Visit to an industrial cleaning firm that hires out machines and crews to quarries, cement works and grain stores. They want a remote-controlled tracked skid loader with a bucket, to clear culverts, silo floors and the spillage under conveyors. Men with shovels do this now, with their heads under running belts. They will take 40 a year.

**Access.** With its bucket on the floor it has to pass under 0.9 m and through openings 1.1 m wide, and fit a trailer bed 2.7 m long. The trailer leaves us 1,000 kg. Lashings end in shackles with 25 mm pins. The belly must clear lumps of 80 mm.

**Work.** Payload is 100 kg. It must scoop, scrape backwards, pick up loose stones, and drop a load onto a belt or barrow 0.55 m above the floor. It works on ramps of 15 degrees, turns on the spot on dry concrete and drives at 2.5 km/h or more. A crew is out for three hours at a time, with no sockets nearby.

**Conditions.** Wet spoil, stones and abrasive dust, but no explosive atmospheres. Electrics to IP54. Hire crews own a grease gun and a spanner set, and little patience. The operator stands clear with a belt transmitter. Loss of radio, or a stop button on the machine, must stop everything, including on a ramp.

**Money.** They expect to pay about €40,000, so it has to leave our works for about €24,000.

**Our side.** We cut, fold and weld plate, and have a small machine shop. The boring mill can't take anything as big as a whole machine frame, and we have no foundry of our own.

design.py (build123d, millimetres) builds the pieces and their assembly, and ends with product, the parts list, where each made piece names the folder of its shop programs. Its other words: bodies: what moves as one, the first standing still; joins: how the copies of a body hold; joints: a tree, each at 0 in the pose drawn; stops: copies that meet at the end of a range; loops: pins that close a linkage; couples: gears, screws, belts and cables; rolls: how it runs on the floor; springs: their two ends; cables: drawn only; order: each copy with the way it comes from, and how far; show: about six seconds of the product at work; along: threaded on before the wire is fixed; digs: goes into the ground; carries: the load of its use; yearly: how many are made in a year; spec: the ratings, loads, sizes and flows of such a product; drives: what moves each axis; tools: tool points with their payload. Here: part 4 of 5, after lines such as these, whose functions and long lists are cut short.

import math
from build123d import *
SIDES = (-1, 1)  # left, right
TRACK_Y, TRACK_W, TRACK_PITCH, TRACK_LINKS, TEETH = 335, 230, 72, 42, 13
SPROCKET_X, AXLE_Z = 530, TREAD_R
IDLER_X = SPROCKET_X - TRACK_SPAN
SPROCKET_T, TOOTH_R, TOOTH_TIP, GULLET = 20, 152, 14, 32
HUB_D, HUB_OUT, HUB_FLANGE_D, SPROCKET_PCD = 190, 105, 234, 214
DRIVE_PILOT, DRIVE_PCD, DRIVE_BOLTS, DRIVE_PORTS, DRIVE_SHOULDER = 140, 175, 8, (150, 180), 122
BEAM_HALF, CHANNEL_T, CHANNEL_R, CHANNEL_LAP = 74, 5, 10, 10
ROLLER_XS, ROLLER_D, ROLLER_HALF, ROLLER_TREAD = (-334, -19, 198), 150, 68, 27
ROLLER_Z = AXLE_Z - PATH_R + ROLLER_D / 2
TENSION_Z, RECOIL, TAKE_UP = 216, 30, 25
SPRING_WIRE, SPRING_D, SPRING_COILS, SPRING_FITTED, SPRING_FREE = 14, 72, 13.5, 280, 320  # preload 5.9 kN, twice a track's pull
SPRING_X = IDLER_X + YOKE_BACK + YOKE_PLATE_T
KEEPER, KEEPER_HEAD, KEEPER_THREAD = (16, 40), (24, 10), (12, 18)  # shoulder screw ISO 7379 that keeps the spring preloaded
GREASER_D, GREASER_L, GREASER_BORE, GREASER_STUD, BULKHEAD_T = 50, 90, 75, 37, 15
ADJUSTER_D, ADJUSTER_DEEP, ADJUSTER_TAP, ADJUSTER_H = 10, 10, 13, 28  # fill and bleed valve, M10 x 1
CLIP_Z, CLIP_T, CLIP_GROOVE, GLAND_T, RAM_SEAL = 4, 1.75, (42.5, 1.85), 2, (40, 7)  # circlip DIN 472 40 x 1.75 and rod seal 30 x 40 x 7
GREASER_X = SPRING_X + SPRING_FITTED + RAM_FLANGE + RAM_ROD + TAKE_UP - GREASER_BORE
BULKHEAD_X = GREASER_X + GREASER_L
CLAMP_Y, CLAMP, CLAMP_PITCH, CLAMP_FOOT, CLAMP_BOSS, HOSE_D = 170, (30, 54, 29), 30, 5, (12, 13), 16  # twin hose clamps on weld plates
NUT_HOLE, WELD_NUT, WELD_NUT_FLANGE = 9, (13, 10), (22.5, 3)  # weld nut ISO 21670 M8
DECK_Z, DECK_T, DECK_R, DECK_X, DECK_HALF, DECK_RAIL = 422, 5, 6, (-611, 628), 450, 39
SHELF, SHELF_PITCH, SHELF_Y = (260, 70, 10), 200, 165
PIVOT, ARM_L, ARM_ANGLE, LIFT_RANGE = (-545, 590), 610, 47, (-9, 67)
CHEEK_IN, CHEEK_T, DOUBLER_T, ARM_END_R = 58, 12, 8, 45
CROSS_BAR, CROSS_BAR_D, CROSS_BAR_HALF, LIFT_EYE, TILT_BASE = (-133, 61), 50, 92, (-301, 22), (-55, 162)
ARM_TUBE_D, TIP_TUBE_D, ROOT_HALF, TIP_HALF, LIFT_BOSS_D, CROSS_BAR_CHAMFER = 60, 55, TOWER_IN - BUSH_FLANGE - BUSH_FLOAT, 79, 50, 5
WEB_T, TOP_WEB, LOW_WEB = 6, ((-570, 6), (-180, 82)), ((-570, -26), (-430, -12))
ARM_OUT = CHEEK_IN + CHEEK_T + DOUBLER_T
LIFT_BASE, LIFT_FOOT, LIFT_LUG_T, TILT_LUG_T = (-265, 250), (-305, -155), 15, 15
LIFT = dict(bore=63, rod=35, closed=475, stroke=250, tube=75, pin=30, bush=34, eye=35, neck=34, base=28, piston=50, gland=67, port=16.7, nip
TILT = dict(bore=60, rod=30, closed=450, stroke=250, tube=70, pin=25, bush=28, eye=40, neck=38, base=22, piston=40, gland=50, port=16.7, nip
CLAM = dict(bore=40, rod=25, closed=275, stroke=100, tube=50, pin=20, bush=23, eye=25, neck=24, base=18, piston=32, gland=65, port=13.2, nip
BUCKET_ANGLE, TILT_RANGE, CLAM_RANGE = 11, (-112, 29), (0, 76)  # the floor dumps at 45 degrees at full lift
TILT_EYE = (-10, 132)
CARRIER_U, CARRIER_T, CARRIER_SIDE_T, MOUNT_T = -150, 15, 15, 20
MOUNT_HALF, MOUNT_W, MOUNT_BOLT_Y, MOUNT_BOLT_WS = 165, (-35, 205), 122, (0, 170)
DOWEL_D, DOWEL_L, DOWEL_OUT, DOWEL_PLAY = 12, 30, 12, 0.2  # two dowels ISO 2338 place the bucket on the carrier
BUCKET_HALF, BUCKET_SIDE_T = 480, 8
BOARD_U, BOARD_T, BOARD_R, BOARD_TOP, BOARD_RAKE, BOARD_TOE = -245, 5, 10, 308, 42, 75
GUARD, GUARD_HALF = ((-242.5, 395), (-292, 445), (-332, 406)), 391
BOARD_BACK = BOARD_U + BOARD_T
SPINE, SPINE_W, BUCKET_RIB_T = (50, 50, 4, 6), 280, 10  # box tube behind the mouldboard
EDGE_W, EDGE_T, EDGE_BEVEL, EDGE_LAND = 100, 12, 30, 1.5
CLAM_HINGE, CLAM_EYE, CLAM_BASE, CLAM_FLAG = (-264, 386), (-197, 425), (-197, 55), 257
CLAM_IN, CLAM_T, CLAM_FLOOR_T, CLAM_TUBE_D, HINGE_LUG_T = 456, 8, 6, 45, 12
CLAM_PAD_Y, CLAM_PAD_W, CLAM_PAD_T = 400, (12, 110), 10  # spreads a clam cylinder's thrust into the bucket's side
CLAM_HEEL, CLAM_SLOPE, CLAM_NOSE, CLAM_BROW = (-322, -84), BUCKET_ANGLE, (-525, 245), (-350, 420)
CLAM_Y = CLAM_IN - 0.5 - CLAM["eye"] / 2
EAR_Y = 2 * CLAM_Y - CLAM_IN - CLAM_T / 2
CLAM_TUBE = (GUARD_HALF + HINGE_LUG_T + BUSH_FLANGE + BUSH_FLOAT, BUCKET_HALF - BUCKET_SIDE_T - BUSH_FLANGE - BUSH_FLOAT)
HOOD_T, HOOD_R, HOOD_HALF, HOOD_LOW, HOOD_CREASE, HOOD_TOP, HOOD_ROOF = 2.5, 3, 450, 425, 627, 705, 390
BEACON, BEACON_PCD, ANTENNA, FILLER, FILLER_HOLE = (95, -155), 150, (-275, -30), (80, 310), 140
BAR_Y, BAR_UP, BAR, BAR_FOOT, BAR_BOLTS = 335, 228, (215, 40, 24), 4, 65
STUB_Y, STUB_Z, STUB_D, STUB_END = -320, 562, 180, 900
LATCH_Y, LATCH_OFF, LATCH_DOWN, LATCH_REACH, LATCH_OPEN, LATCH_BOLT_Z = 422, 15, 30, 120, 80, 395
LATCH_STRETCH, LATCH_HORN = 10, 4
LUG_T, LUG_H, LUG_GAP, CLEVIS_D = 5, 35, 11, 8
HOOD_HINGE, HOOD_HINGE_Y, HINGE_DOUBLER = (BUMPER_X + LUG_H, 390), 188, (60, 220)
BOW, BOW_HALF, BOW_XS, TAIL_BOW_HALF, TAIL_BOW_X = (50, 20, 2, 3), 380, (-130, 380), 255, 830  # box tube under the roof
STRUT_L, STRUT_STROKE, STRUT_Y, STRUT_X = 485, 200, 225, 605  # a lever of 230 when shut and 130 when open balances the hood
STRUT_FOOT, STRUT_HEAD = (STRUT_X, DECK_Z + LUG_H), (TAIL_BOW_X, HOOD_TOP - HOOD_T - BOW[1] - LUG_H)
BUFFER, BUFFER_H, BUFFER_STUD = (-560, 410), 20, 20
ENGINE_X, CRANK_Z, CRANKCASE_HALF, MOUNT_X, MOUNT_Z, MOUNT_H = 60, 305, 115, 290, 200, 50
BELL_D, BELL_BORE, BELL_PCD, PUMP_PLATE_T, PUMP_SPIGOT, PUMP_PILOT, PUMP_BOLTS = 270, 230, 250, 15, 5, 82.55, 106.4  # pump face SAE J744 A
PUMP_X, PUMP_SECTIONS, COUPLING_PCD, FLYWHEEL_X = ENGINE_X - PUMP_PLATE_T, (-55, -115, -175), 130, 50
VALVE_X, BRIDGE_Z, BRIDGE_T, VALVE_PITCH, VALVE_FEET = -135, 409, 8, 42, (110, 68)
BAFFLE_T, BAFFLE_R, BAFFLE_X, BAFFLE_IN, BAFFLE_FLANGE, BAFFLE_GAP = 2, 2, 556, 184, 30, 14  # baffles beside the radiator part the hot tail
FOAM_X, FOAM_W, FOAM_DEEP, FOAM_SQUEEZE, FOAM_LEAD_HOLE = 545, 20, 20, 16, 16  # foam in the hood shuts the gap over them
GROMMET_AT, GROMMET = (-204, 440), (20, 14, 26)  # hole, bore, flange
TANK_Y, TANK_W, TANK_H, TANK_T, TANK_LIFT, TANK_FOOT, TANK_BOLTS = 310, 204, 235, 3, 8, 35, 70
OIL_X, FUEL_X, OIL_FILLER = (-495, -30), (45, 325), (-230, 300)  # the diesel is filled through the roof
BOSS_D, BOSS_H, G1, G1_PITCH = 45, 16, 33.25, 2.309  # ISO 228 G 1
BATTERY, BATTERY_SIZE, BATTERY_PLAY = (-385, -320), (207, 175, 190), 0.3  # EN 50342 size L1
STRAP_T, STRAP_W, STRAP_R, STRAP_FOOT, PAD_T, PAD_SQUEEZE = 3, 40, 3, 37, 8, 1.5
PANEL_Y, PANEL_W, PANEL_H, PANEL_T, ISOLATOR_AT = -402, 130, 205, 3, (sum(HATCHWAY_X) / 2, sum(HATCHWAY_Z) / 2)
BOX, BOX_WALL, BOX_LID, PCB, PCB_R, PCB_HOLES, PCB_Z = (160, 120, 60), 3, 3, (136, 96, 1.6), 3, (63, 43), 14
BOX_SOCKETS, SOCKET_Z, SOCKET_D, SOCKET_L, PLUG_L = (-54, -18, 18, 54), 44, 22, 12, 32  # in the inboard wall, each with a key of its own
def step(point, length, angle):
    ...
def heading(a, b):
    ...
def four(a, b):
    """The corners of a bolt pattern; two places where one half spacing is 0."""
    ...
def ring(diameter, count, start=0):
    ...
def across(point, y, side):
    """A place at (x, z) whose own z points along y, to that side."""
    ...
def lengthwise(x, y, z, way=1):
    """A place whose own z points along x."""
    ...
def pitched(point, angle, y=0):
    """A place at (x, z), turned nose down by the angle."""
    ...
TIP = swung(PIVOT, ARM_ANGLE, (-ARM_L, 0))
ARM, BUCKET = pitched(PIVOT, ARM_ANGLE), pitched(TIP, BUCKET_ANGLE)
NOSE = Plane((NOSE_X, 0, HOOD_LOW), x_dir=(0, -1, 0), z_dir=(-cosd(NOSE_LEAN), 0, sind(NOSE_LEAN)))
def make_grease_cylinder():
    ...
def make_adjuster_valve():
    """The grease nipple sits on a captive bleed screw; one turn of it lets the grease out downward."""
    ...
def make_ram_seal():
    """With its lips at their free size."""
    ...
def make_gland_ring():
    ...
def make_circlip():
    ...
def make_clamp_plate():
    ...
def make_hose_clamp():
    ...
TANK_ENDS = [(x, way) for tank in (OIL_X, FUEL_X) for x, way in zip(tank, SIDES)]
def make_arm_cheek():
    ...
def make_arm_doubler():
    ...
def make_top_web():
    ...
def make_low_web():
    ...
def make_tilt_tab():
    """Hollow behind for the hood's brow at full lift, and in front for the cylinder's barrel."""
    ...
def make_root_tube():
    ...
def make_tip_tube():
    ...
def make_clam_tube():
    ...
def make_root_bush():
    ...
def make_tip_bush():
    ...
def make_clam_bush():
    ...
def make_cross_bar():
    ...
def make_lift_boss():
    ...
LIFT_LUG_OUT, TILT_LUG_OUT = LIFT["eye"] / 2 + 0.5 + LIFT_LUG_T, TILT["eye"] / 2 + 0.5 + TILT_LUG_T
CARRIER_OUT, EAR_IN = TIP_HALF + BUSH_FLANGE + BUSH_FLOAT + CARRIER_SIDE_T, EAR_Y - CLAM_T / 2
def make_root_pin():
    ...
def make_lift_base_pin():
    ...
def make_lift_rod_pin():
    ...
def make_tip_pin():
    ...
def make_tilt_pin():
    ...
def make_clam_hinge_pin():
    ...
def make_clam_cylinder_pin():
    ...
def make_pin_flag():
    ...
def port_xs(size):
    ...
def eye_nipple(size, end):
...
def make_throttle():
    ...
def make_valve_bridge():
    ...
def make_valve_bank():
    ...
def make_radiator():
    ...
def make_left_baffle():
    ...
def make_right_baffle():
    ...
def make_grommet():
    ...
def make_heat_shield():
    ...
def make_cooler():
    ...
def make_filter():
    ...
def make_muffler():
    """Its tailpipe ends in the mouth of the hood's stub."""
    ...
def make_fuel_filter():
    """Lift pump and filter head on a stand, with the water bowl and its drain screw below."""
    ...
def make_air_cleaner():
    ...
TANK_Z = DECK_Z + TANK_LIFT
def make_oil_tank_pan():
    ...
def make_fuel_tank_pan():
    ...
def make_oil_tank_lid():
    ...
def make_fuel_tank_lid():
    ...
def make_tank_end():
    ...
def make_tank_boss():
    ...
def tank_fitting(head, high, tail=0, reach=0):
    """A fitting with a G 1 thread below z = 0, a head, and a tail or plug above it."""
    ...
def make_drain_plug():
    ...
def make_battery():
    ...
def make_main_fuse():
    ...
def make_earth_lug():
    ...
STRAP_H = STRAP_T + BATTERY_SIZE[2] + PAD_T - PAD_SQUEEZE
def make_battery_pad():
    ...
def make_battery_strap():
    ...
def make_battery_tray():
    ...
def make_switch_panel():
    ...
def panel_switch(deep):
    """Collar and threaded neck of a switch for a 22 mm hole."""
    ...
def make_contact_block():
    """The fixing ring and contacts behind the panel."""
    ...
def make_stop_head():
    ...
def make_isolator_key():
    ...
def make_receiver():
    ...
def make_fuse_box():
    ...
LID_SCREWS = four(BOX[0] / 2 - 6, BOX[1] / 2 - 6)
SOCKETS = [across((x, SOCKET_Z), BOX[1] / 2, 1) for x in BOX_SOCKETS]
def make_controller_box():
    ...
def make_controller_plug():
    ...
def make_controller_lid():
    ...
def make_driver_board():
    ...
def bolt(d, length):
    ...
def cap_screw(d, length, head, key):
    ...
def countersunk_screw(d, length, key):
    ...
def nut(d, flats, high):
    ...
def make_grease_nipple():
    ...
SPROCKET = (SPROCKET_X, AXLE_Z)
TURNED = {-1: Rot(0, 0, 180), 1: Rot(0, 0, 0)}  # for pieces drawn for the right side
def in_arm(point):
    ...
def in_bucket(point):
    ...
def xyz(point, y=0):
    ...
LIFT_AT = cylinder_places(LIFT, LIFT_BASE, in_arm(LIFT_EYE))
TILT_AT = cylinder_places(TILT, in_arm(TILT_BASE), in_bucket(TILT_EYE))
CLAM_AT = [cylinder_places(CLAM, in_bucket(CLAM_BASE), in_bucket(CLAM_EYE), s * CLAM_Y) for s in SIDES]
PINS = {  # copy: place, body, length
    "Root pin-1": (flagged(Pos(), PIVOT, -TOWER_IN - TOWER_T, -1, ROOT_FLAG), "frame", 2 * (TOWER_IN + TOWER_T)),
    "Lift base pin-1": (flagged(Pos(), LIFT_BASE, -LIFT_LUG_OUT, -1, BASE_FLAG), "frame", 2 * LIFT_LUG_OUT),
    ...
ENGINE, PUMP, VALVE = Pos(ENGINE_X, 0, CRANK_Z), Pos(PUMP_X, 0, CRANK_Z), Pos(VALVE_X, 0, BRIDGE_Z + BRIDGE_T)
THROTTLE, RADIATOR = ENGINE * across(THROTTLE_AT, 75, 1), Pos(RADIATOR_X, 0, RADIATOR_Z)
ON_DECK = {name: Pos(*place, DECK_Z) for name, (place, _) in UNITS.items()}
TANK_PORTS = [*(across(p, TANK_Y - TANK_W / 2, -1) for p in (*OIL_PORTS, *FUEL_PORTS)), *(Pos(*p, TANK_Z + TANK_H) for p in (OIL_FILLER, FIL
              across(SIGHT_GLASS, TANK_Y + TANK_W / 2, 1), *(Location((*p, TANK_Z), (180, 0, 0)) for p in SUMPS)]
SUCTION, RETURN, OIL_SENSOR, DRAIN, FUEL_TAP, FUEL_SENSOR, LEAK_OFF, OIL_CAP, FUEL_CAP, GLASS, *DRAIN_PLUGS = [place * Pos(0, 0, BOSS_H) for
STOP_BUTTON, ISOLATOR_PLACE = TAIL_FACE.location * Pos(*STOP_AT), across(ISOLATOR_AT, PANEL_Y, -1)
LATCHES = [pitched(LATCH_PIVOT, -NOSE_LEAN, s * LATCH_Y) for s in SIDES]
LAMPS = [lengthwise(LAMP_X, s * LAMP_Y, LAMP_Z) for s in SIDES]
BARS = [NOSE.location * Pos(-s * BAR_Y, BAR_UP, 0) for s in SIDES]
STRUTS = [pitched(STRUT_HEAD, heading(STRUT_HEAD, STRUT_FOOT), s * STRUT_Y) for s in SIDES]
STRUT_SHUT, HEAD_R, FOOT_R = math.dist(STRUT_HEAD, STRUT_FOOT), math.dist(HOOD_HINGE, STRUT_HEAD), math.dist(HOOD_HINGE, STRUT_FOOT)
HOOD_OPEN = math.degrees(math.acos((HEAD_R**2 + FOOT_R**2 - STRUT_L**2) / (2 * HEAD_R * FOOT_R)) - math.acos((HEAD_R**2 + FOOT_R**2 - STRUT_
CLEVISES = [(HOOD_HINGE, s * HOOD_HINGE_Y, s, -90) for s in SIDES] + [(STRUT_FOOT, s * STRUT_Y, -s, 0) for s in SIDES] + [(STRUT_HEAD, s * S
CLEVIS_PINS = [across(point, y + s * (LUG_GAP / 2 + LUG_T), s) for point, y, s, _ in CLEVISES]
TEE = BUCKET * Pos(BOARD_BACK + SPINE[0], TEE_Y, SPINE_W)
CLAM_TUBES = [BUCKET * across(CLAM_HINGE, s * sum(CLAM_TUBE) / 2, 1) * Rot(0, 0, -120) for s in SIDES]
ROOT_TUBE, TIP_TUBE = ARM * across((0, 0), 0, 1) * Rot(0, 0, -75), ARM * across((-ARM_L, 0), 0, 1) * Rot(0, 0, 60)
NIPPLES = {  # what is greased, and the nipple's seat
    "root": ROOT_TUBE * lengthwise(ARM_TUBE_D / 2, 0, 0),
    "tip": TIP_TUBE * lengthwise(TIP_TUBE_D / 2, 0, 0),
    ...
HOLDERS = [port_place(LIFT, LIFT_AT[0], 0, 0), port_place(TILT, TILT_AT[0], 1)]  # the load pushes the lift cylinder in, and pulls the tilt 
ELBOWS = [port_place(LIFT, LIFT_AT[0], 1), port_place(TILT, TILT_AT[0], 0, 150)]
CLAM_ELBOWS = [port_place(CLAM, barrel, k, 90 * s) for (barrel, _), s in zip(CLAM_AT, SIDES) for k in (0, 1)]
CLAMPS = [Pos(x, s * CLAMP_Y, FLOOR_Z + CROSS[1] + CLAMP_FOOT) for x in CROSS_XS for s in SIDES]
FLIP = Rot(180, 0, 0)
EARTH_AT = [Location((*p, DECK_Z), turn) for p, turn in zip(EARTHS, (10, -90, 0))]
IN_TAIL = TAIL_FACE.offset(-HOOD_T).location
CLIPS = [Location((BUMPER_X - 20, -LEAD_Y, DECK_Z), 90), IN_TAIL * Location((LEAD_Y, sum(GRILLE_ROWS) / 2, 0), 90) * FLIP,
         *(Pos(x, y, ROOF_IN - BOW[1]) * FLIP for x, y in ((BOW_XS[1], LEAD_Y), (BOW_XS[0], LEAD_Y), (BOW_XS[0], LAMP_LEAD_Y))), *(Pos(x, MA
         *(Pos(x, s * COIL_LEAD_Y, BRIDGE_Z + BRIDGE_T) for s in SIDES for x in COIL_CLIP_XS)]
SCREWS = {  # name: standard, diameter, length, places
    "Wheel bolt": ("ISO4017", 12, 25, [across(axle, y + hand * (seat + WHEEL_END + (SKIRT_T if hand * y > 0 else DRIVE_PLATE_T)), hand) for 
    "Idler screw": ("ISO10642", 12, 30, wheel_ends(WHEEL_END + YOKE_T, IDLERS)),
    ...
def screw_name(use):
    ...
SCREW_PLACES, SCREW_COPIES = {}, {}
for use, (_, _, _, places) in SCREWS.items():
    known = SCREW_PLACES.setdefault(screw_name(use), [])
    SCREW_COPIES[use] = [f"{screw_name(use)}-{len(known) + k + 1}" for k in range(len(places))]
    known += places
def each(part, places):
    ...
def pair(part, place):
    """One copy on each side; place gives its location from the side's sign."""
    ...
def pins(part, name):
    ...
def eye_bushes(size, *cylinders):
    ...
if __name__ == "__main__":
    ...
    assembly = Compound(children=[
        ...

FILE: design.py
        *pair(make_grease_cylinder(), lambda s: lengthwise(GREASER_X, s * TRACK_Y, TENSION_Z)),  # Grease cylinder
        *pair(make_ram_seal(), lambda s: lengthwise(GREASER_X + CLIP_Z + CLIP_T + GLAND_T, s * TRACK_Y, TENSION_Z)),  # Ram seal
        *pair(make_gland_ring(), lambda s: lengthwise(GREASER_X + CLIP_Z + CLIP_T, s * TRACK_Y, TENSION_Z)),  # Gland ring
        *pair(make_circlip(), lambda s: lengthwise(GREASER_X + CLIP_Z, s * TRACK_Y, TENSION_Z)),  # Circlip
        *pair(nut(20, 30, 18), lambda s: lengthwise(BULKHEAD_X + BULKHEAD_T, s * TRACK_Y, TENSION_Z)),  # Nut M20
        *pair(make_adjuster_valve(), lambda s: lengthwise(BULKHEAD_X + GREASER_STUD, s * TRACK_Y, TENSION_Z)),  # Adjuster valve
        *each(make_grease_nipple(), NIPPLES.values()),  # Grease nipple
        *pair(make_arm_cheek(), lambda s: ARM * Pos(0, s * (CHEEK_IN + CHEEK_T / 2), 0)),  # Arm cheek
        *pair(make_arm_doubler(), lambda s: ARM * Pos(0, s * (ARM_OUT - DOUBLER_T / 2), 0)),  # Arm doubler
        ARM * pitched(TOP_WEB[0], heading(*TOP_WEB)) * make_top_web(),  # Top web-1
        ARM * pitched(LOW_WEB[0], heading(*LOW_WEB)) * make_low_web(),  # Low web-1
        *pair(make_tilt_tab(), lambda s: ARM * Pos(0, s * (TILT_LUG_OUT - TILT_LUG_T / 2), 0)),  # Tilt tab
        ROOT_TUBE * make_root_tube(),  # Root tube-1
        TIP_TUBE * make_tip_tube(),  # Tip tube-1
        ARM * across(CROSS_BAR, 0, 1) * make_cross_bar(),  # Cross bar-1
        *pair(make_lift_boss(), lambda s: ARM * across(LIFT_EYE, s * ARM_OUT, -s)),  # Lift boss
        *pair(make_root_bush(), lambda s: ARM * across((0, 0), s * ROOT_HALF, -s)),  # Root bush
        *pair(make_tip_bush(), lambda s: ARM * across((-ARM_L, 0), s * TIP_HALF, -s)),  # Tip bush
        *pins(make_root_pin(), "Root pin"),  # Root pin
        *pins(make_lift_base_pin(), "Lift base pin"),  # Lift base pin
        *pins(make_lift_rod_pin(), "Lift rod pin"),  # Lift rod pin
        *pins(make_tip_pin(), "Tip pin"),  # Tip pin
        *pins(make_tilt_pin(), "Tilt pin"),  # Tilt pin
        *pins(make_clam_hinge_pin(), "Clam hinge pin"),  # Clam hinge pin
        *pins(make_clam_cylinder_pin(), "Clam cylinder pin"),  # Clam cylinder pin
        *pins(make_pin_flag(), ""),  # Pin flag
        LIFT_AT[0] * cylinder_barrel(LIFT),  # Lift cylinder barrel-1
        LIFT_AT[1] * cylinder_rod(LIFT),  # Lift cylinder rod-1
        TILT_AT[0] * cylinder_barrel(TILT),  # Tilt cylinder barrel-1
        TILT_AT[1] * cylinder_rod(TILT),  # Tilt cylinder rod-1
        *each(cylinder_barrel(CLAM), [at[0] for at in CLAM_AT]),  # Clam cylinder barrel
        *each(cylinder_rod(CLAM), [at[1] for at in CLAM_AT]),  # Clam cylinder rod
        *eye_bushes(LIFT, LIFT_AT),  # Lift eye bush
        *eye_bushes(TILT, TILT_AT),  # Tilt eye bush
        *eye_bushes(CLAM, *CLAM_AT),  # Clam eye bush
        *each(make_holding_valve(), HOLDERS),  # Load holding valve
        *each(elbow(LIFT["port"], 10, 22, 18), ELBOWS),  # Hose elbow
        *each(elbow(CLAM["port"], 10, 19, 14), CLAM_ELBOWS),  # Small hose elbow
        BUCKET * Pos(CARRIER_U, 0, 0) * make_carrier_plate(),  # Carrier plate-1
        *pair(make_carrier_side(), lambda s: BUCKET * Pos(0, s * (CARRIER_OUT - CARRIER_SIDE_T / 2), 0)),  # Carrier side
        *pair(make_carrier_lug(), lambda s: BUCKET * Pos(0, s * (TILT_LUG_OUT - TILT_LUG_T / 2), 0)),  # Carrier lug
        BUCKET * make_mouldboard(),  # Mouldboard-1
        BUCKET * Pos(CARRIER_U - MOUNT_T, 0, 0) * make_bucket_mount(),  # Bucket mount-1
        *each(make_dowel(), [BUCKET * lengthwise(CARRIER_U + DOWEL_OUT, y, w, -1) for y, w in MOUNT_DOWELS]),  # Dowel
        *pair(make_bucket_rib(), lambda s: BUCKET * Pos(0, s * (MOUNT_HALF - 15), 0)),  # Bucket rib
        BUCKET * Pos(BOARD_BACK + SPINE[0] / 2, 0, SPINE_W) * make_bucket_spine(),  # Bucket spine-1
        *pair(make_bucket_side(), lambda s: BUCKET * Pos(0, s * (BUCKET_HALF - BUCKET_SIDE_T / 2), 0)),  # Bucket side
        *pair(make_hinge_lug(), lambda s: BUCKET * Pos(0, s * (GUARD_HALF + HINGE_LUG_T / 2), 0)),  # Hinge lug
        *pair(make_clam_pad(), lambda s: BUCKET * Pos(BOARD_BACK, s * (BUCKET_HALF - BUCKET_SIDE_T + CLAM_PAD_Y) / 2, sum(CLAM_PAD_W) / 2)),  # Clam pad
        *each(make_clam_lug(), [BUCKET * Pos(0, s * y, 0) for s in SIDES for y in (EAR_Y, CLAM_IN + CLAM_T / 2)]),  # Clam lug
        *each(make_cutting_edge(), [BUCKET * pitched(step(step(KNEE, EDGE_W + 8, RAKE), BOARD_T / 2, RAKE + 90), RAKE - 180) * FLIP, BUCKET * pitched(CLAM_LIP, -CLAM_SLOPE)]),  # Cutting edge
        TEE * make_tee_block(),  # Tee block-1
        *pair(make_clam_side(), lambda s: BUCKET * Pos(0, s * (CLAM_IN + CLAM_T / 2), 0)),  # Clam side
        *pair(make_clam_ear(), lambda s: BUCKET * Pos(0, s * EAR_Y, 0)),  # Clam ear
        BUCKET * pitched(CLAM_LIP, -CLAM_SLOPE) * Pos(EDGE_W, 0, 0) * make_clam_floor(),  # Clam floor-1
        *each(make_clam_tube(), CLAM_TUBES),  # Clam tube
        *each(make_clam_bush(), [BUCKET * across(CLAM_HINGE, s * y, s * way) for s in SIDES for y, way in zip(CLAM_TUBE, (1, -1))]),  # Clam bush
        make_hood_shell(),  # Hood shell-1

        NOSE.location * make_hood_nose(),  # Hood nose-1
        make_hood_tail(),  # Hood tail-1
        *each(make_lamp_tube(), LAMPS),  # Lamp tube
        lengthwise(STUB_END, STUB_Y, STUB_Z, -1) * make_exhaust_stub(),  # Exhaust stub-1
        *each(make_hood_bow(), [Pos(x, 0, ROOF_IN - BOW[1] / 2) for x in BOW_XS]),  # Hood bow
        Pos(TAIL_BOW_X, 0, ROOF_IN - BOW[1] / 2) * make_tail_bow(),  # Tail bow-1
        Pos(FOAM_X, 0, 0) * make_hood_seal(),  # Hood seal-1
        *pair(make_hinge_doubler(), lambda s: IN_TAIL * Pos(s * HOOD_HINGE_Y, 4, 0)),  # Hinge doubler
        *each(make_cable_clip(), CLIPS),  # Cable clip
        *pair(make_hood_foot(), lambda s: Pos(BUFFER[0], s * (BUFFER[1] + 10), DECK_Z + BUFFER_H)),  # Hood foot
        *pair(make_hood_ear(), lambda s: Pos(HOOD_HINGE[0], s * HOOD_HINGE_Y, HOOD_HINGE[1])),  # Hood ear
        *each(make_small_lug(), [pitched(point, angle, y + hand * (LUG_GAP + LUG_T) / 2) * Pos(0, 0, -LUG_H) for point, y, _, angle in CLEVISES for hand in SIDES]),  # Small lug
        *each(make_clevis_pin(), CLEVIS_PINS),  # Clevis pin
        *each(make_e_clip(), [place * Location((0, 0, -CLEVIS_GRIP - 0.75), 90 * s) for place, (_, _, s, _) in zip(CLEVIS_PINS, CLEVISES)]),  # E-clip
        STRUTS[0] * make_strut_tube(),  # Plain gas spring tube-1
        STRUTS[0] * Pos(STRUT_SHUT - STRUT_L, 0, 0) * strut_rod(False),  # Plain gas spring rod-1
        STRUTS[1] * make_strut_tube(),  # Gas spring tube-1
        STRUTS[1] * Pos(STRUT_SHUT - STRUT_L, 0, 0) * strut_rod(True),  # Gas spring rod-1
        *pair(make_hood_buffer(), lambda s: Pos(BUFFER[0], s * BUFFER[1], DECK_Z)),  # Hood buffer
        *pair(make_latch_base(), lambda s: Pos(LATCH_PIVOT[0], s * LATCH_Y, LATCH_PIVOT[1])),  # Latch base
        *each(make_latch_strap(), LATCHES),  # Latch strap
        *each(make_latch_keeper(), LATCHES),  # Latch keeper
        *each(make_lamp_ring(), LAMPS),  # Lamp ring
        *each(make_lamp(), LAMPS),  # Work lamp
        *each(make_light_bar(), BARS),  # Light bar
        Pos(*BEACON, HOOD_TOP) * make_beacon_base(),  # Beacon base-1
        Pos(*BEACON, HOOD_TOP) * make_beacon_lens(),  # Beacon lens-1
        Pos(*ANTENNA, HOOD_TOP) * make_antenna(),  # Antenna-1
        Pos(*ANTENNA, ROOF_IN) * FLIP * nut(16, 24, 8),  # Antenna nut-1
        ENGINE * make_engine_block(),  # Engine block-1
        ENGINE * make_crankshaft(),  # Engine crankshaft-1
        ENGINE * make_coupling(),  # Coupling-1
        PUMP * lengthwise(0, 0, 0) * make_pump_plate(),  # Pump plate-1
        PUMP * make_pump(),  # Pump body-1
        PUMP * make_pump_shaft(),  # Pump shaft-1
        *each(make_engine_foot(), [Pos(x, s * SHELF_Y, MOUNT_Z + MOUNT_H) * TURNED[s] for s in SIDES for x in MOUNT_XS]),  # Engine foot
        *each(make_engine_mount(), [Pos(x, s * SHELF_Y, MOUNT_Z) for s in SIDES for x in MOUNT_XS]),  # Engine mount
        THROTTLE * make_throttle(),  # Throttle actuator-1
        THROTTLE * make_throttle_shaft(),  # Throttle actuator shaft-1
        THROTTLE * make_governor_shaft(),  # Engine governor shaft-1
        Pos(VALVE_X, 0, BRIDGE_Z) * make_valve_bridge(),  # Valve bridge-1
        VALVE * make_valve_bank(),  # Valve bank-1
        *each(make_clamp_plate(), [clamp * Pos(0, 0, -CLAMP_FOOT) for clamp in CLAMPS]),  # Clamp weld plate
        *each(make_hose_clamp(), CLAMPS),  # Hose clamp
        RADIATOR * make_radiator(),  # Radiator-1
        make_left_baffle(),  # Left baffle-1
        make_right_baffle(),  # Right baffle-1
        lengthwise(BAFFLE_X, *GROMMET_AT) * make_grommet(),  # Grommet-1
        make_heat_shield(),  # Heat shield-1
        ON_DECK["cooler"] * make_cooler(),  # Oil cooler-1
        ON_DECK["filter"] * make_filter(),  # Return filter-1
        ON_DECK["muffler"] * make_muffler(),  # Muffler-1
        ON_DECK["air cleaner"] * make_air_cleaner(),  # Air cleaner-1
        ON_DECK["fuel filter"] * make_fuel_filter(),  # Fuel filter-1
        Pos(OIL_X[0], TANK_Y, TANK_Z) * make_oil_tank_pan(),  # Oil tank pan-1
        Pos(OIL_X[0], TANK_Y, TANK_Z) * make_oil_tank_lid(),  # Oil tank lid-1
        Pos(FUEL_X[0], TANK_Y, TANK_Z) * make_fuel_tank_pan(),  # Fuel tank pan-1
        Pos(FUEL_X[0], TANK_Y, TANK_Z) * make_fuel_tank_lid(),  # Fuel tank lid-1
        *each(make_tank_end(), [Pos(x, TANK_Y, DECK_Z) * TURNED[way] for x, way in TANK_ENDS]),  # Tank end
        *each(make_tank_boss(), TANK_PORTS),  # Tank boss
        SUCTION * Rot(0, 0, -90) * elbow(G1, BOSS_H - 2, 41, 30),  # Suction elbow-1
        RETURN * tank_fitting(41, 8, 22, 30),  # Return fitting-1
        OIL_SENSOR * tank_fitting(41, 10, 20, 28),  # Oil temperature sensor-1
        DRAIN * tank_fitting(41, 8, 26, 28),  # Drain fitting-1
        FUEL_TAP * tank_fitting(41, 8, 10, 22),  # Fuel tap-1
        FUEL_SENSOR * tank_fitting(41, 10, 16, 24),  # Fuel level sensor-1
        LEAK_OFF * tank_fitting(41, 8, 8, 22),  # Leak-off fitting-1
        OIL_CAP * tank_fitting(50, 14),  # Filler cap-1
        FUEL_CAP * tank_fitting(60, 14),  # Fuel cap-1
        GLASS * tank_fitting(40, 8, 26, 10),  # Sight glass-1
        *each(make_drain_plug(), DRAIN_PLUGS),  # Drain plug
        Pos(*BATTERY, DECK_Z) * make_battery_tray(),  # Battery tray-1
        Pos(*BATTERY, DECK_Z + STRAP_T) * make_battery(),  # Battery-1
        ON_DECK["main fuse"] * make_main_fuse(),  # Main fuse-1
        *each(make_earth_lug(), EARTH_AT),  # Earth lug
        Pos(*BATTERY, DECK_Z) * make_battery_strap(),  # Battery strap-1
        Pos(*BATTERY, DECK_Z + STRAP_H - PAD_T) * make_battery_pad(),  # Battery pad-1
        ON_DECK["panel"] * make_switch_panel(),  # Switch panel-1
        STOP_BUTTON * panel_switch(13),  # Emergency stop body-1
        STOP_BUTTON * make_stop_head(),  # Emergency stop head-1
        STOP_BUTTON * FLIP * Pos(0, 0, HOOD_T) * make_contact_block(),  # Emergency stop contacts-1
        ISOLATOR_PLACE * panel_switch(13),  # Isolator body-1
        ISOLATOR_PLACE * make_isolator_key(),  # Isolator key-1
        ISOLATOR_PLACE * FLIP * Pos(0, 0, PANEL_T) * make_contact_block(),  # Isolator contacts-1
        ON_DECK["receiver"] * make_receiver(),  # Radio receiver-1
        ON_DECK["fuse box"] * make_fuse_box(),  # Fuse and relay box-1
        ON_DECK["controller"] * make_controller_box(),  # Controller box-1
        ON_DECK["controller"] * Pos(0, 0, BOX[2]) * make_controller_lid(),  # Controller lid-1
        *each(make_controller_plug(), [ON_DECK["controller"] * place for place in SOCKETS]),  # Controller plug
        ON_DECK["controller"] * Pos(0, 0, PCB_Z) * make_driver_board(),  # Valve driver board-1
        *each(bolt(6, 12), SCREW_PLACES["Bolt M6x12, thread lock"]),  # Bolt M6x12, thread lock
        *each(bolt(8, 12), SCREW_PLACES["Bolt M8x12, thread lock"]),  # Bolt M8x12, thread lock
        *each(bolt(8, 16), SCREW_PLACES["Bolt M8x16, thread lock"]),  # Bolt M8x16, thread lock
        *each(bolt(8, 20), SCREW_PLACES["Bolt M8x20, thread lock"]),  # Bolt M8x20, thread lock
        *each(bolt(8, 30), SCREW_PLACES["Bolt M8x30, thread lock"]),  # Bolt M8x30, thread lock
        *each(bolt(10, 20), SCREW_PLACES["Bolt M10x20, thread lock"]),  # Bolt M10x20, thread lock
        *each(bolt(10, 25), SCREW_PLACES["Bolt M10x25, thread lock"]),  # Bolt M10x25, thread lock
        *each(bolt(12, 25), SCREW_PLACES["Bolt M12x25, thread lock"]),  # Bolt M12x25, thread lock
        *each(bolt(16, 35), SCREW_PLACES["Bolt M16x35, thread lock"]),  # Bolt M16x35, thread lock
        *each(cap_screw(10, 35, 16, 8), SCREW_PLACES["Cap screw M10x35, thread lock"]),  # Cap screw M10x35, thread lock
        *each(cap_screw(10, 25, 16, 8), SCREW_PLACES["Cap screw M10x25, thread lock"]),  # Cap screw M10x25, thread lock
        *each(countersunk_screw(12, 30, 8), SCREW_PLACES["Countersunk screw M12x30, thread lock"]),  # Countersunk screw M12x30, thread lock
        *each(cap_screw(3, 8, 5.5, 2.5), SCREW_PLACES["Cap screw M3x8, thread lock"]),  # Cap screw M3x8, thread lock
    ])


# ---------------------------------------------------------------- Product

GREY, WHITE, BLACK = "#46535f paint", "#eef2f5 paint", "black paint"
S355, S235, C45, ALLOY, HARD = "structural steel S355", "mild steel S235", "steel C45", "alloy steel 42CrMo4", "wear steel 450 HB"
X, Y, Z, BACK, BELOW = [1, 0, 0], [0, 1, 0], [0, 0, 1], [-1, 0, 0], [0, 0, -1]
HANDS = [(1, -1, "left"), (2, 1, "right")]
GAS_SPRINGS = {-1: "Plain gas spring", 1: "Gas spring"}  # only the right one locks, so that one hand frees the hood


def made(material, finish, *names):
    return {name: {"folder": name.lower().replace(" ", "_"), "material": material, "finish": finish} for name in names}


def bought(what, material, finish, grams, *threads, **more):
    return {"bought": what, "material": material, "finish": finish, "grams": grams, **({"threads": list(threads)} if threads else {}), **more}


def thread(d, pitch, start, end, male=False):
    return {"male": male, "d": d, "pitch": pitch, "from": list(start), "to": list(end)}


def stud(d, pitch, length):
    return thread(d, pitch, (0, 0, -length), (0, 0, 0), male=True)


def taps(d, pitch, places, z0, z1):
    return [thread(d, pitch, (x, y, z0), (x, y, z1)) for x, y in places]


def oil_cylinder(name, size, grams):
    what = f"hydraulic cylinder {size['bore']}/{size['rod']} x {size['stroke']}, greased eye ends for {size['pin']} mm pins, 210 bar"
    ports = taps(size["port"], 1.337, [(x, 0) for x in port_xs(size)], size["tube"] / 2 + 10, size["tube"] / 2 - 2)
    greased = [thread(8, 1, seat.position, (seat * Pos(0, 0, -8)).position) for seat in (eye_nipple(size, 0), eye_nipple(size, 1))]
    liner = f"wrapped bronze bush ISO 3547 {size['pin']} x {size['bush']} x {size['eye']}, with grease pockets and hole"
    return {f"{name} cylinder barrel": bought(what, "steel", "#22282f paint", grams[0], *ports, greased[0]), f"{name} cylinder rod": bought(what, "steel, hard chromed", "chrome", grams[1], greased[1]),
            f"{name} eye bush": bought(liner, "phosphor bronze", "bronze", grams[2])}


HUB_DRIVE = "hydraulic track drive, 550 N m at 200 bar: axial piston motor 7 cm3, planetary gearbox 31:1, counterbalance valve, spring brake holding 620 N m, gears disengaged by hand for towing"
DIESEL = "diesel engine, 3 cylinders, 0.9 l, water cooled, 18.5 kW and 49 N m at 3600 rpm, with 12 V starter, 40 A alternator, stop solenoid, oil pressure and coolant sensors"
GEAR_PUMP, GAS_SPRING = "triple hydraulic gear pump 3 x 4 cm3, SAE A, 210 bar", "damped gas spring with eyes 8/18, stroke 200, length 485, 600 N, seals for 120 C"
DRAW_LATCH, WORK_LAMP, FLASHER = f"rubber T-handle draw latch, free reach {LATCH_REACH - LATCH_STRETCH}, stretched to {LATCH_REACH}", "round LED work lamp 12 V 18 W with rubber ring", "amber LED beacon 12 V 10 W, three brass inserts M6"
SERVO = "throttle servo 12 V 6 W, 3 N m, with position sensor"
TAPER_BEARING = "taper roller bearing 30205, 25 x 52 x 16.25"
STOP, ISOLATOR = "emergency stop button 22 mm, 40 mm head, twist release, IP67", "battery isolator switch 22 mm with key"
PIECES = {
    **made(S355, GREY, "Tub floor", "Tub side", "Cross member", "Tower", "Tower tie", "Mud wall", "Front wall", "Lift lug", "Shelf", "Radiator shelf", "Deck rib", "Belly cover", "Bumper end", "Beam channel",
           "Front skirt", "Rear skirt", "Drive plate", "Bulkhead", "Beam end", "Beam stay", "Slide rail", "Yoke cheek", "Right yoke cheek", "Yoke plate", "Spring guide", "Valve bridge", "Engine foot",
           "Front eye", "Rear eye"),
    **made(S355, GREY, "Carrier plate", "Carrier side", "Carrier lug", "Mouldboard", "Bucket mount", "Bucket rib", "Bucket spine", "Bucket side", "Hinge lug", "Clam pad", "Clam lug", "Clam side",
           "Clam ear", "Clam floor", "Clam tube"),
    **made(S355, WHITE, "Arm cheek", "Arm doubler", "Top web", "Low web", "Tilt tab", "Root tube", "Tip tube", "Cross bar", "Lift boss"),
    **made(S235, GREY, "Bumper", "Small lug", "Left baffle", "Right baffle", "Heat shield"),
    **made(S235, WHITE, "Left deck", "Right deck", "Hood shell", "Hood nose", "Hood tail", "Lamp tube", "Exhaust stub", "Hood bow", "Tail bow", "Hood foot", "Hood ear", "Hinge doubler"),
    **made(S235, BLACK, "Oil tank pan", "Oil tank lid", "Fuel tank pan", "Fuel tank lid", "Tank end", "Tank boss", "Battery tray", "Battery strap", "Switch panel"),
    **made(HARD, GREY, "Cutting edge"),
    **made(HARD, BLACK, "Sprocket"),
    **made(C45, "#77787a paint", "Roller"),
    **made("ductile iron", BLACK, "Idler"),
    **made(C45, "zinc steel", "Roller shaft", "Idler shaft", "Collar", "Grease cylinder", "Clevis pin"),
    **made(C45, "chrome", "Tension ram"),
    **made(ALLOY, "zinc steel", "Root pin", "Lift base pin", "Lift rod pin", "Tip pin", "Tilt pin", "Clam hinge pin", "Clam cylinder pin"),
    **made(S355, "zinc steel", "Pin flag"),
    **made("phosphor bronze", "bronze", "Root bush", "Tip bush", "Clam bush", "Gland ring"),
    **made("stainless steel 304", "stainless steel", "Wheel shim"),
    **made("spring steel", BLACK, "Recoil spring"),
    **made("aluminium 6061-T6", "aluminium", "Pump plate"),
    **made("rubber EPDM", "black rubber", "Battery pad"),
    **made("foam", "black foam", "Motor gasket", "Hood seal"),
    **made("FR4", "green", "Valve driver board"),
    "Track": bought("rubber track 230 x 72 x 42, steel cords and core bars", "rubber", "#35322f rubber", 46000),
    "Track motor case": bought(HUB_DRIVE, "cast iron", GREY, 10000, *taps(10, 1.5, ring(DRIVE_PCD, DRIVE_BOLTS, 22.5), -BEAM_HALF, 17 - BEAM_HALF)),
    "Track motor hub": bought(HUB_DRIVE, "alloy steel", GREY, 13000, *taps(10, 1.5, ring(SPROCKET_PCD, DRIVE_BOLTS, 22.5), -SPROCKET_T / 2, -28)),
    "Bearing inner ring": {"bought": "BEARING 6205"},
    "Bearing outer ring": {"bought": "BEARING 6205"},
    "Idler bearing cone": bought(TAPER_BEARING, "bearing steel 100Cr6", "ground steel", 100),
    "Idler bearing cup": bought(TAPER_BEARING, "bearing steel 100Cr6", "ground steel", 50),
    "Wheel seal": bought("rotary shaft seal 35 x 52 x 7, type AS, nbr", "rubber", "black rubber", 17),
    "Blanking plug": bought("rubber blanking plug for a 20 mm hole in 6 mm plate", "rubber NBR", "black rubber", 5),
    "Adjuster valve": bought("track adjuster valve M10x1, 400 bar, with grease nipple and captive bleed screw", "zinc steel", "zinc steel", 30, stud(ADJUSTER_D, 1, ADJUSTER_DEEP)),
    "Dowel": {"bought": f"ISO2338 {DOWEL_D}x{DOWEL_L}"},
    "Ram seal": bought("rod seal 30 x 40 x 7, polyurethane U-ring", "TPU", "blue", 3.7),
    "Circlip": bought("internal circlip DIN 472 40 x 1.75", "spring steel", "blackened steel", 5, flexible=True),
    "Hose clamp": bought("twin hose clamp DIN 3015-3 for 16 mm hoses, with cover plate", "PP", "green plastic", 60),
    "Clamp weld plate": bought("weld plate for a twin hose clamp DIN 3015-3, M8", S235, GREY, 65, thread(8, 1.25, (0, 0, CLAMP_BOSS[1]), (0, 0, 0))),
    "Weld nut": bought("hexagon weld nut with flange ISO 21670 M8, unplated", S235, "steel", 13, thread(8, 1.25, (0, 0, 0), (0, 0, WELD_NUT[1]))),
    "Cable clip": bought("weld-on fold-over cable clip 30 x 16", S235, "steel", 14),
    "Shoulder screw, thread lock": bought("shoulder screw 16 x 40, M12, ISO 7379, 12.9", "alloy steel 12.9", "blackened steel", 108, thread(12, 1.75, (0, 0, -4), (0, 0, -KEEPER_THREAD[1]), male=True)),
    "Nut M20": {"bought": "ISO4032 M20"},
    "Grease nipple": bought("cone-head grease nipple M8x1", "zinc steel", "zinc steel", 4.4, stud(8, 1, 5.5)),
    **oil_cylinder("Lift", LIFT, (6600, 4400, 60)),
    **oil_cylinder("Tilt", TILT, (5300, 3400, 42)),
    **oil_cylinder("Clam", CLAM, (2000, 1250, 21)),
    "Load holding valve": bought("counterbalance and port relief valve G 3/8, 200 bar, with pilot port", "zinc steel", "zinc steel", 420, stud(LIFT["port"], 1.337, 10)),
    "Hose elbow": bought("adjustable hydraulic elbow G 3/8 with pilot tapping", "zinc steel", "zinc steel", 90, stud(LIFT["port"], 1.337, 10)),
    "Small hose elbow": bought("adjustable hydraulic elbow G 1/4", "zinc steel", "zinc steel", 50, stud(CLAM["port"], 1.337, 10)),
    "Tee block": bought("weld-on twin tee block G 1/4", S235, GREY, 700),
    "E-clip": {"bought": "DIN6799 6"},
    "Gas spring tube": bought(f"{GAS_SPRING}, with locking tube", S235, BLACK, 158),
    "Gas spring rod": bought(f"{GAS_SPRING}, with locking tube", "steel C35", "chrome", 260),
    "Plain gas spring tube": bought(GAS_SPRING, S235, BLACK, 158),
    "Plain gas spring rod": bought(GAS_SPRING, "steel C35", "chrome", 115),
    "Grommet": bought("rubber grommet for a 20 mm hole in 2 mm sheet, bore 14", "rubber EPDM", "black rubber", 3),
    "Hood buffer": bought("rubber buffer 30 x 20 with stud M8 x 20", "rubber", "black rubber", 30, stud(8, 1.25, BUFFER_STUD)),
    "Latch base": bought(DRAW_LATCH, "steel", BLACK, 45, thread(8, 1.25, (10, 0, LATCH_BOLT_Z - LATCH_PIVOT[1]), (17.9, 0, LATCH_BOLT_Z - LATCH_PIVOT[1]))),
    "Latch strap": bought(DRAW_LATCH, "rubber EPDM", "black rubber", 55),
    "Latch keeper": bought("cupped weld-on keeper for a rubber draw latch", S235, BLACK, 35),
    "Lamp ring": bought(WORK_LAMP, "rubber EPDM", "black rubber", 220),
    "Work lamp": bought(WORK_LAMP, "PC", "#dcdde2 plastic", 380),
    "Light bar": bought("LED light bar 12 V 18 W, 215 long", "aluminium", "#20262c paint", 420, *taps(6, 1, four(BAR_BOLTS, 0), 0, 12)),
    "Beacon base": bought(FLASHER, "PA6", "#2c2f38 plastic", 450, *taps(6, 1, ring(BEACON_PCD, 3), 0, 11.5)),
    "Beacon lens": bought(FLASHER, "PC", "#f2560f plastic", 150),
    "Antenna": bought("low-profile UHF puck antenna, stud M16", "ABS", "#3a3f42 plastic", 70, stud(16, 2, 16)),
    "Antenna nut": {"bought": "ISO4035 M16"},
    "Engine block": bought(DIESEL, "cast iron", "#34506b paint", 58000, *(thread(8, 1.25, (0, y, z), (18, y, z)) for y, z in ring(BELL_PCD, 6)),
                           *(thread(10, 1.5, (x, s * CRANKCASE_HALF, 0), (x, s * (CRANKCASE_HALF - 18), 0)) for x in ENGINE_TAPS for s in SIDES),
                           *(thread(8, 1.25, *((THROTTLE_AT[0], y, THROTTLE_AT[1] + s * THROTTLE_BOLTS) for y in (75, 59))) for s in SIDES)),
    "Engine crankshaft": bought(DIESEL, "steel", "steel", 14000, *(thread(8, 1.25, (FLYWHEEL_X, y, z), (FLYWHEEL_X + 14, y, z)) for y, z in ring(COUPLING_PCD, 3))),
    "Coupling": bought("flexible flywheel coupling 100 N m, spline SAE A", "steel", "blackened steel", 1400),
    "Pump body": bought(GEAR_PUMP, "aluminium", "aluminium", 6500),
    "Pump shaft": bought(GEAR_PUMP, "steel", "steel", 600),
    "Engine mount": bought("rubber buffer mount 50 x 50 M10, stud and tapped hole", "rubber NR", "black rubber", 190, stud(10, 1.5, 10), thread(10, 1.5, (0, 0, MOUNT_H), (0, 0, MOUNT_H - 17))),
    "Engine governor shaft": bought(DIESEL, "steel", "steel", 35),
    "Throttle actuator": bought(SERVO, "aluminium", BLACK, 325),
    "Throttle actuator shaft": bought(SERVO, "steel", "steel", 25),
    "Valve bank": bought("proportional directional valve, 5 sections, 12 V coils of 1.2 A, relief 180 bar, port relief and anti-cavitation valves 200 bar on three sections", "cast iron", BLACK, 17500),
    "Radiator": bought("aluminium radiator 360 x 360 with pressure cap and fan shroud", "aluminium", "aluminium", 4450),
    "Oil cooler": bought("air blast oil cooler 4 kW with fan 12 V 80 W", "aluminium", BLACK, 4500),
    "Return filter": bought("spin-on return filter, 10 micron, with bypass, on a stand", "steel", "#2a4f9b paint", 1700),
    "Muffler": bought("lagged silencer for a 0.9 l diesel, on feet, with tailpipe", "steel", "blackened steel", 4200),
    "Fuel filter": bought("diesel filter 5 micron with water trap and lift pump 12 V 15 W, on a stand", "aluminium", "aluminium", 1100),
    "Air cleaner": bought("dry air cleaner 4 inch with rain cap", "PP", "black plastic", 900),
    "Suction elbow": bought("suction elbow G 1 with strainer", "zinc steel", "zinc steel", 380, stud(G1, G1_PITCH, BOSS_H - 2)),
    "Return fitting": bought("hose fitting G 1 with drop tube and diffuser", "zinc steel", "zinc steel", 180, stud(G1, G1_PITCH, BOSS_H - 2)),
    "Oil temperature sensor": bought("oil temperature sensor G 1", "zinc steel", "zinc steel", 160, stud(G1, G1_PITCH, BOSS_H - 2)),
    "Drain fitting": bought("twin hose fitting G 1", "zinc steel", "zinc steel", 180, stud(G1, G1_PITCH, BOSS_H - 2)),
    "Leak-off fitting": bought("hose nipple G 1 for a 6 mm hose", "zinc steel", "zinc steel", 140, stud(G1, G1_PITCH, BOSS_H - 2)),
    "Fuel tap": bought("fuel tap G 1 with strainer", "zinc steel", "zinc steel", 150, stud(G1, G1_PITCH, BOSS_H - 2)),
    "Fuel level sensor": bought("fuel level sensor G 1", "zinc steel", "zinc steel", 150, stud(G1, G1_PITCH, BOSS_H - 2)),
    "Filler cap": bought("breather filler cap G 1 for hydraulic oil, with filter", "PA6", "red plastic", 45, stud(G1, G1_PITCH, BOSS_H - 2)),
    "Fuel cap": bought("vented diesel filler cap G 1", "PA6", "black plastic", 45, stud(G1, G1_PITCH, BOSS_H - 2)),
    "Sight glass": bought("oil level sight glass G 1 with seal", "aluminium", "aluminium", 45, stud(G1, G1_PITCH, BOSS_H - 2)),
    "Drain plug": bought("screw plug DIN 908 G 1 with NBR seal", "zinc steel", "zinc steel", 125, stud(G1, G1_PITCH, BOSS_H)),
    "Battery": bought("lead-acid starter battery 12 V 45 Ah", "PP", "black plastic", 11500),
    "Main fuse": bought("fuses 200 A and 60 A in a covered twin bolt-down holder", "PA6", "black plastic", 170),
    "Earth lug": bought("bare ring terminal 35 mm2, M8", "copper, tinned", "tin", 11.1),
    "Emergency stop body": bought(STOP, "PA6", "black plastic", 14, stud(22, 1.5, 13)),
    "Emergency stop head": bought(STOP, "PA6", "red plastic", 14),
    "Emergency stop contacts": bought("sealed contact block 2 NC, 20 A, IP67, with fixing ring M22", "PA6", "grey plastic", 32, thread(22, 1.5, (0, 0, 0), (0, 0, 12))),
    "Isolator body": bought(ISOLATOR, "PA6", "black plastic", 20, stud(22, 1.5, 13)),
    "Isolator key": bought(ISOLATOR, "PA6", "black plastic", 10),
    "Isolator contacts": bought("isolator contact block 12 V 200 A, with fixing ring M22", "PA6", "black plastic", 90, thread(22, 1.5, (0, 0, 0), (0, 0, 12))),
    "Radio receiver": bought("radio remote control receiver 12 V 3 W, 433 MHz, RS-485, two stop relays, IP66", "PA6", "#d9a514 plastic", 700),
    "Fuse and relay box": bought("sealed fuse and relay box 12 V: two main contactors in series, reset relay that lets them close only after both have opened, start, glow, fan and lamp relays", "PA6", "black plastic", 700),
    "Controller box": bought("die-cast enclosure 160 x 120 x 60, IP66, with four sealed sockets, keyed A to D, and a pressure vent", "aluminium", "grey paint", 600,
                             *taps(3, 0.5, four(*PCB_HOLES), PCB_Z, PCB_Z - 8), *taps(3, 0.5, LID_SCREWS, BOX[2], BOX[2] - 10),
                             *(thread(SOCKET_D, 1, place.position, (place * Pos(0, 0, SOCKET_L)).position, male=True) for place in SOCKETS)),
    "Controller plug": bought("keyed plug, 14 poles of 13 A, IP67, with a seal for each lead and coupling nut M22x1", "PA6", "black plastic", 22, thread(SOCKET_D, 1, (0, 0, 2), (0, 0, SOCKET_L))),
    "Controller lid": bought("lid for a die-cast enclosure 160 x 120, with seal", "aluminium", "grey paint", 170),
    **{screw_name(use): {"bought": f"{standard} M{d}x{length}"} for use, (standard, d, length, _) in SCREWS.items()},
}


def copies(name, *numbers):
    return [f"{name}-{n}" for n in numbers]


def both(*names):
    return [f"{name}-{n}" for name in names for n in (1, 2)]


def ends(name, wheel):
    """The two copies at the ends of a wheel, counted from 1."""
    return copies(name, 2 * wheel - 1, 2 * wheel)


def pin_set(body):
    """The pins of a body with their flags and bolts."""
    return [copy for k, (name, (_, on, _)) in enumerate(PINS.items()) if on == body for copy in (name, f"Pin flag-{k + 1}", SCREW_COPIES["Flag bolt"][k])]


def nipples(*greased):
    return [f"Grease nipple-{list(NIPPLES).index(name) + 1}" for name in greased]


BODIES = {
    "frame": [],
    "arm": [*both("Arm cheek", "Arm doubler", "Tilt tab", "Lift boss", "Root bush", "Tip bush"), "Top web-1", "Low web-1", "Root tube-1", "Tip tube-1", "Cross bar-1", *nipples("root", "tip"), *pin_set("arm")],
    "bucket": [*both("Carrier side", "Carrier lug", "Bucket rib", "Bucket side", "Hinge lug", "Clam pad", "Dowel"), "Carrier plate-1", "Mouldboard-1", "Bucket mount-1", "Bucket spine-1", "Cutting edge-1", "Tee block-1",
               *copies("Clam lug", 1, 2, 3, 4), *SCREW_COPIES["Bucket bolt"], *pin_set("bucket")],
    "clam": [*both("Clam side", "Clam ear", "Clam tube"), "Clam floor-1", "Cutting edge-2", *copies("Clam bush", 1, 2, 3, 4), *nipples("clam tube 1", "clam tube 2"), *pin_set("clam")],
    "lift barrel": ["Lift cylinder barrel-1", "Load holding valve-1", "Hose elbow-1", "Lift eye bush-1", *nipples("lift barrel")],
    "lift rod": ["Lift cylinder rod-1", "Lift eye bush-2", *nipples("lift rod")],
    "tilt barrel": ["Tilt cylinder barrel-1", "Load holding valve-2", "Hose elbow-2", "Tilt eye bush-1", *nipples("tilt barrel")],
    "tilt rod": ["Tilt cylinder rod-1", "Tilt eye bush-2", *nipples("tilt rod")],
    "governor": ["Throttle actuator shaft-1", "Engine governor shaft-1"],
    "crankshaft": ["Engine crankshaft-1", "Coupling-1", "Pump shaft-1", *SCREW_COPIES["Coupling bolt"]],
    "hood": ["Hood shell-1", "Hood nose-1", "Hood tail-1", "Tail bow-1", "Hood seal-1", "Emergency stop body-1", "Emergency stop head-1", "Emergency stop contacts-1",
             "Exhaust stub-1", "Beacon base-1", "Beacon lens-1", "Antenna-1", "Antenna nut-1", *SCREW_COPIES["Beacon bolt"], *SCREW_COPIES["Bar bolt"],
             *both("Lamp tube", "Hood bow", "Hood foot", "Hood ear", "Hinge doubler", "Latch keeper", "Lamp ring", "Work lamp", "Light bar"), *copies("Small lug", 9, 10, 11, 12),
             *copies("Cable clip", 2, 3, 4, 5), *copies("Clevis pin", 5, 6), *copies("E-clip", 5, 6)],
    **{f"roller {k}": [f"Roller-{k}", *ends("Bearing outer ring", k), *ends("Wheel seal", k), *nipples(f"wheel {k}")] for k in range(1, 7)},
}
JOINTS, LOOPS, COUPLES, STOPS, SPRINGS = [], [], [], [], []


def joint(name, kind, on, moves, at, axis=Y, **more):
    JOINTS.append({"name": name, "type": kind, "on": on, "moves": moves, "at": at, "axis": axis, **more})


def strut_joints(name, on, pushes, base, eye, y, travel, parts=("barrel", "rod")):
    """A cylinder or gas spring: it swings on its base pin, its rod slides, and the rod's pin closes the loop."""
    barrel, rod = (f"{name} {part}" for part in parts)
    joint(f"{name} swing", "hinge", on, barrel, xyz(base, y))
    joint(f"{name} stroke", "slide", barrel, rod, xyz(eye, y), xyz(step((0, 0), 1, heading(base, eye))), range=[length - math.dist(base, eye) for length in travel])
    LOOPS.append({"between": [rod, pushes], "at": xyz(eye, y), "axis": Y})


def travel(size):
    return size["closed"], size["closed"] + size["stroke"]


joint("lift", "hinge", "frame", "arm", xyz(PIVOT), range=LIFT_RANGE)
joint("tilt", "hinge", "arm", "bucket", xyz(TIP), range=TILT_RANGE)
joint("clam", "hinge", "bucket", "clam", xyz(in_bucket(CLAM_HINGE)), range=CLAM_RANGE)
joint("engine", "hinge", "frame", "crankshaft", [ENGINE_X, 0, CRANK_Z], X)
joint("throttle", "hinge", "frame", "governor", list(THROTTLE.position), range=[0, 60])
joint("hood", "hinge", "frame", "hood", xyz(HOOD_HINGE), range=[0, HOOD_OPEN], after={"left latch": LATCH_OPEN, "right latch": LATCH_OPEN}, holds_by=["Gas spring tube-1", "Gas spring rod-1"])
STOPS += [{"joint": "hood", "at": 0, "between": ["Hood foot-1", "Hood buffer-1"]}, {"joint": "hood", "at": HOOD_OPEN, "between": ["Gas spring rod-1", "Gas spring tube-1"]}]
strut_joints("lift", "frame", "arm", LIFT_BASE, in_arm(LIFT_EYE), 0, travel(LIFT))
strut_joints("tilt", "arm", "bucket", in_arm(TILT_BASE), in_bucket(TILT_EYE), 0, travel(TILT))

for n, s, hand in HANDS:
    y, idler = s * TRACK_Y, 6 + n
    BODIES |= {
        f"{hand} sprocket": [f"Track motor hub-{n}", f"Sprocket-{n}", *SCREW_COPIES["Sprocket screw"][(n - 1) * DRIVE_BOLTS : n * DRIVE_BOLTS]],
        f"{hand} yoke": [f"Yoke cheek-{n}", f"Right yoke cheek-{n}", f"Yoke plate-{n}", f"Spring guide-{n}", f"Idler shaft-{n}", *ends("Idler bearing cone", n), *ends("Collar", idler),
                         *ends("Wheel shim", idler), *SCREW_COPIES["Idler screw"][2 * n - 2 : 2 * n]],
        f"{hand} idler": [f"Idler-{n}", *ends("Idler bearing cup", n), *ends("Wheel seal", idler), *nipples(f"wheel {idler}")],
        f"{hand} ram": [f"Tension ram-{n}", f"Shoulder screw, thread lock-{n}"],
        f"{hand} clam barrel": [f"Clam cylinder barrel-{n}", *ends("Small hose elbow", n), f"Clam eye bush-{2 * n - 1}", *nipples(f"{hand} clam barrel")],
        f"{hand} clam rod": [f"Clam cylinder rod-{n}", f"Clam eye bush-{2 * n}", *nipples(f"{hand} clam rod")],
        f"{hand} gas spring tube": [f"{GAS_SPRINGS[s]} tube-1"],
        f"{hand} gas spring rod": [f"{GAS_SPRINGS[s]} rod-1"],
        f"{hand} latch": [f"Latch strap-{n}"],
    }
    joint(f"{hand} track", "hinge", "frame", f"{hand} sprocket", xyz(SPROCKET, y))
    joint(f"{hand} tension", "slide", "frame", f"{hand} ram", [GREASER_X, y, TENSION_Z], X, range=[0, TAKE_UP], holds_by="load")  # grease shut in by the adjuster valve holds the ram
    joint(f"{hand} recoil", "slide", f"{hand} ram", f"{hand} yoke", [IDLER_X, y, AXLE_Z], X, range=[0, RECOIL])
    joint(f"{hand} idler", "hinge", f"{hand} yoke", f"{hand} idler", [IDLER_X, y, AXLE_Z])
    joint(f"{hand} latch", "hinge", "frame", f"{hand} latch", xyz(LATCH_PIVOT, s * LATCH_Y), [0, -1, 0], range=[0, LATCH_OPEN], holds_by=[f"Latch strap-{n}", f"Latch keeper-{n}"])
    strut_joints(f"{hand} clam", "bucket", "clam", in_bucket(CLAM_BASE), in_bucket(CLAM_EYE), s * CLAM_Y, travel(CLAM))
    strut_joints(f"{hand} gas spring", "hood", "frame", STRUT_HEAD, STRUT_FOOT, s * STRUT_Y, (STRUT_L - STRUT_STROKE, STRUT_L), ("tube", "rod"))
    COUPLES.append({"follows": f"{hand} idler", "drive": f"{hand} track", "between": [f"Idler-{n}", f"Sprocket-{n}"], "belt": f"Track-{n}"})
    for k, x in enumerate(ROLLER_XS, 3 * n - 2):
        joint(f"roller {k}", "hinge", "frame", f"roller {k}", [x, y, ROLLER_Z])
        COUPLES.append({"follows": f"roller {k}", "drive": f"{hand} track", "between": [f"Roller-{k}", f"Sprocket-{n}"], "belt": f"Track-{n}"})
    STOPS += [{"joint": f"{hand} recoil", "at": 0, "between": [f"Spring guide-{n}", f"Shoulder screw, thread lock-{n}"]},
              {"joint": f"{hand} recoil", "at": RECOIL, "between": [f"Spring guide-{n}", f"Tension ram-{n}"]},
              {"joint": f"{hand} tension", "at": 0, "between": [f"Idler-{n}", f"Track-{n}"]},
              {"joint": f"{hand} tension", "at": TAKE_UP, "between": [f"Tension ram-{n}", f"Grease cylinder-{n}"]}]
    SPRINGS.append({"copy": f"Recoil spring-{n}", "from": [f"{hand} ram", [SPRING_X + SPRING_FITTED, y, TENSION_Z]], "to": [f"{hand} yoke", [SPRING_X, y, TENSION_Z]]})

# Joins and order of assembly. Welds are MAG fillets: stitched on the hood and the cutting edges, unbroken and leak-tested on the tanks.
# Weld nuts are projection welded. The glue is retaining compound under the collars and their shims, and contact adhesive under the battery's pad and the foam seals.
JOINS = []


def put(what, way=None, travel=0, **joins):
    """One step; weld, press, glue or snap name the copies that the new ones are joined to."""
    what = [what] if isinstance(what, str) else what
    for kind, others in joins.items():
        JOINS.extend([copy, other, kind] for copy in what for other in ([others] if isinstance(others, str) else others))
    if not way:
        return {"put": what}
    return {"put": what, "path": way} if isinstance(way[0], list) else {"put": what, "from": way, "travel": travel}


def group(name, steps, way, travel=0):
    return [{"group": name, "steps": steps}, put("@" + name, way, travel)]


def axis_of(place):
    return [round(v, 6) for v in place.z_axis.direction]


def fit(use, which=slice(None)):
    """Steps that drive the screws of one use, those of one direction together."""
    ways = {}
    for copy, place in list(zip(SCREW_COPIES[use], SCREWS[use][3]))[which]:
        ways.setdefault(tuple(axis_of(place)), []).append(copy)
    return [put(some, list(way), SCREWS[use][2] + 2) for way, some in ways.items()]


def fit_round(use, way_on, which=slice(None)):
    """Steps for screws that leave sideways once they are out; way_on gives those moves from a screw's place."""
    return [put(copy, [[(SCREWS[use][2] + 0.3) * v for v in axis_of(place)], *way_on(place.position)]) for copy, place in list(zip(SCREW_COPIES[use], SCREWS[use][3]))[which]]


def fit_pin(name, path=None):
    k, (place, _, length) = list(PINS).index(name), PINS[name]
    return [*group(name, [put(name), put(f"Pin flag-{k + 1}", axis_of(place), 20, weld=name)], path or axis_of(place), length + 8), *fit("Flag bolt", slice(k, k + 1))]


def out(s):
    return [0, s, 0]


def toward(angle):
    return xyz(step((0, 0), 1, angle))


def fit_nipples(*greased):
    return [put(nipples(name), axis_of(NIPPLES[name]), 8) for name in greased]


def wheel_steps(k, wheel, shaft, rings, first):
    """The inner rings are clamped between the shaft's shoulders and the collars."""
    steps = [put(wheel), *fit_nipples(f"wheel {k}"), put(shaft, Y, 160)]
    for end, bearing, s in zip((2 * k - 1, 2 * k), (first, first + 1), SIDES):
        inner, outer = (f"{name}-{bearing}" for name in rings)
        steps += [put([inner, outer], out(s), 60), put(f"Wheel seal-{end}", out(s), 50, press=wheel), put(f"Collar-{end}", out(s), 40, glue=shaft), put(f"Wheel shim-{end}", out(s), 10, glue=f"Collar-{end}")]
        JOINS.append([outer, wheel, "press"])
    return steps
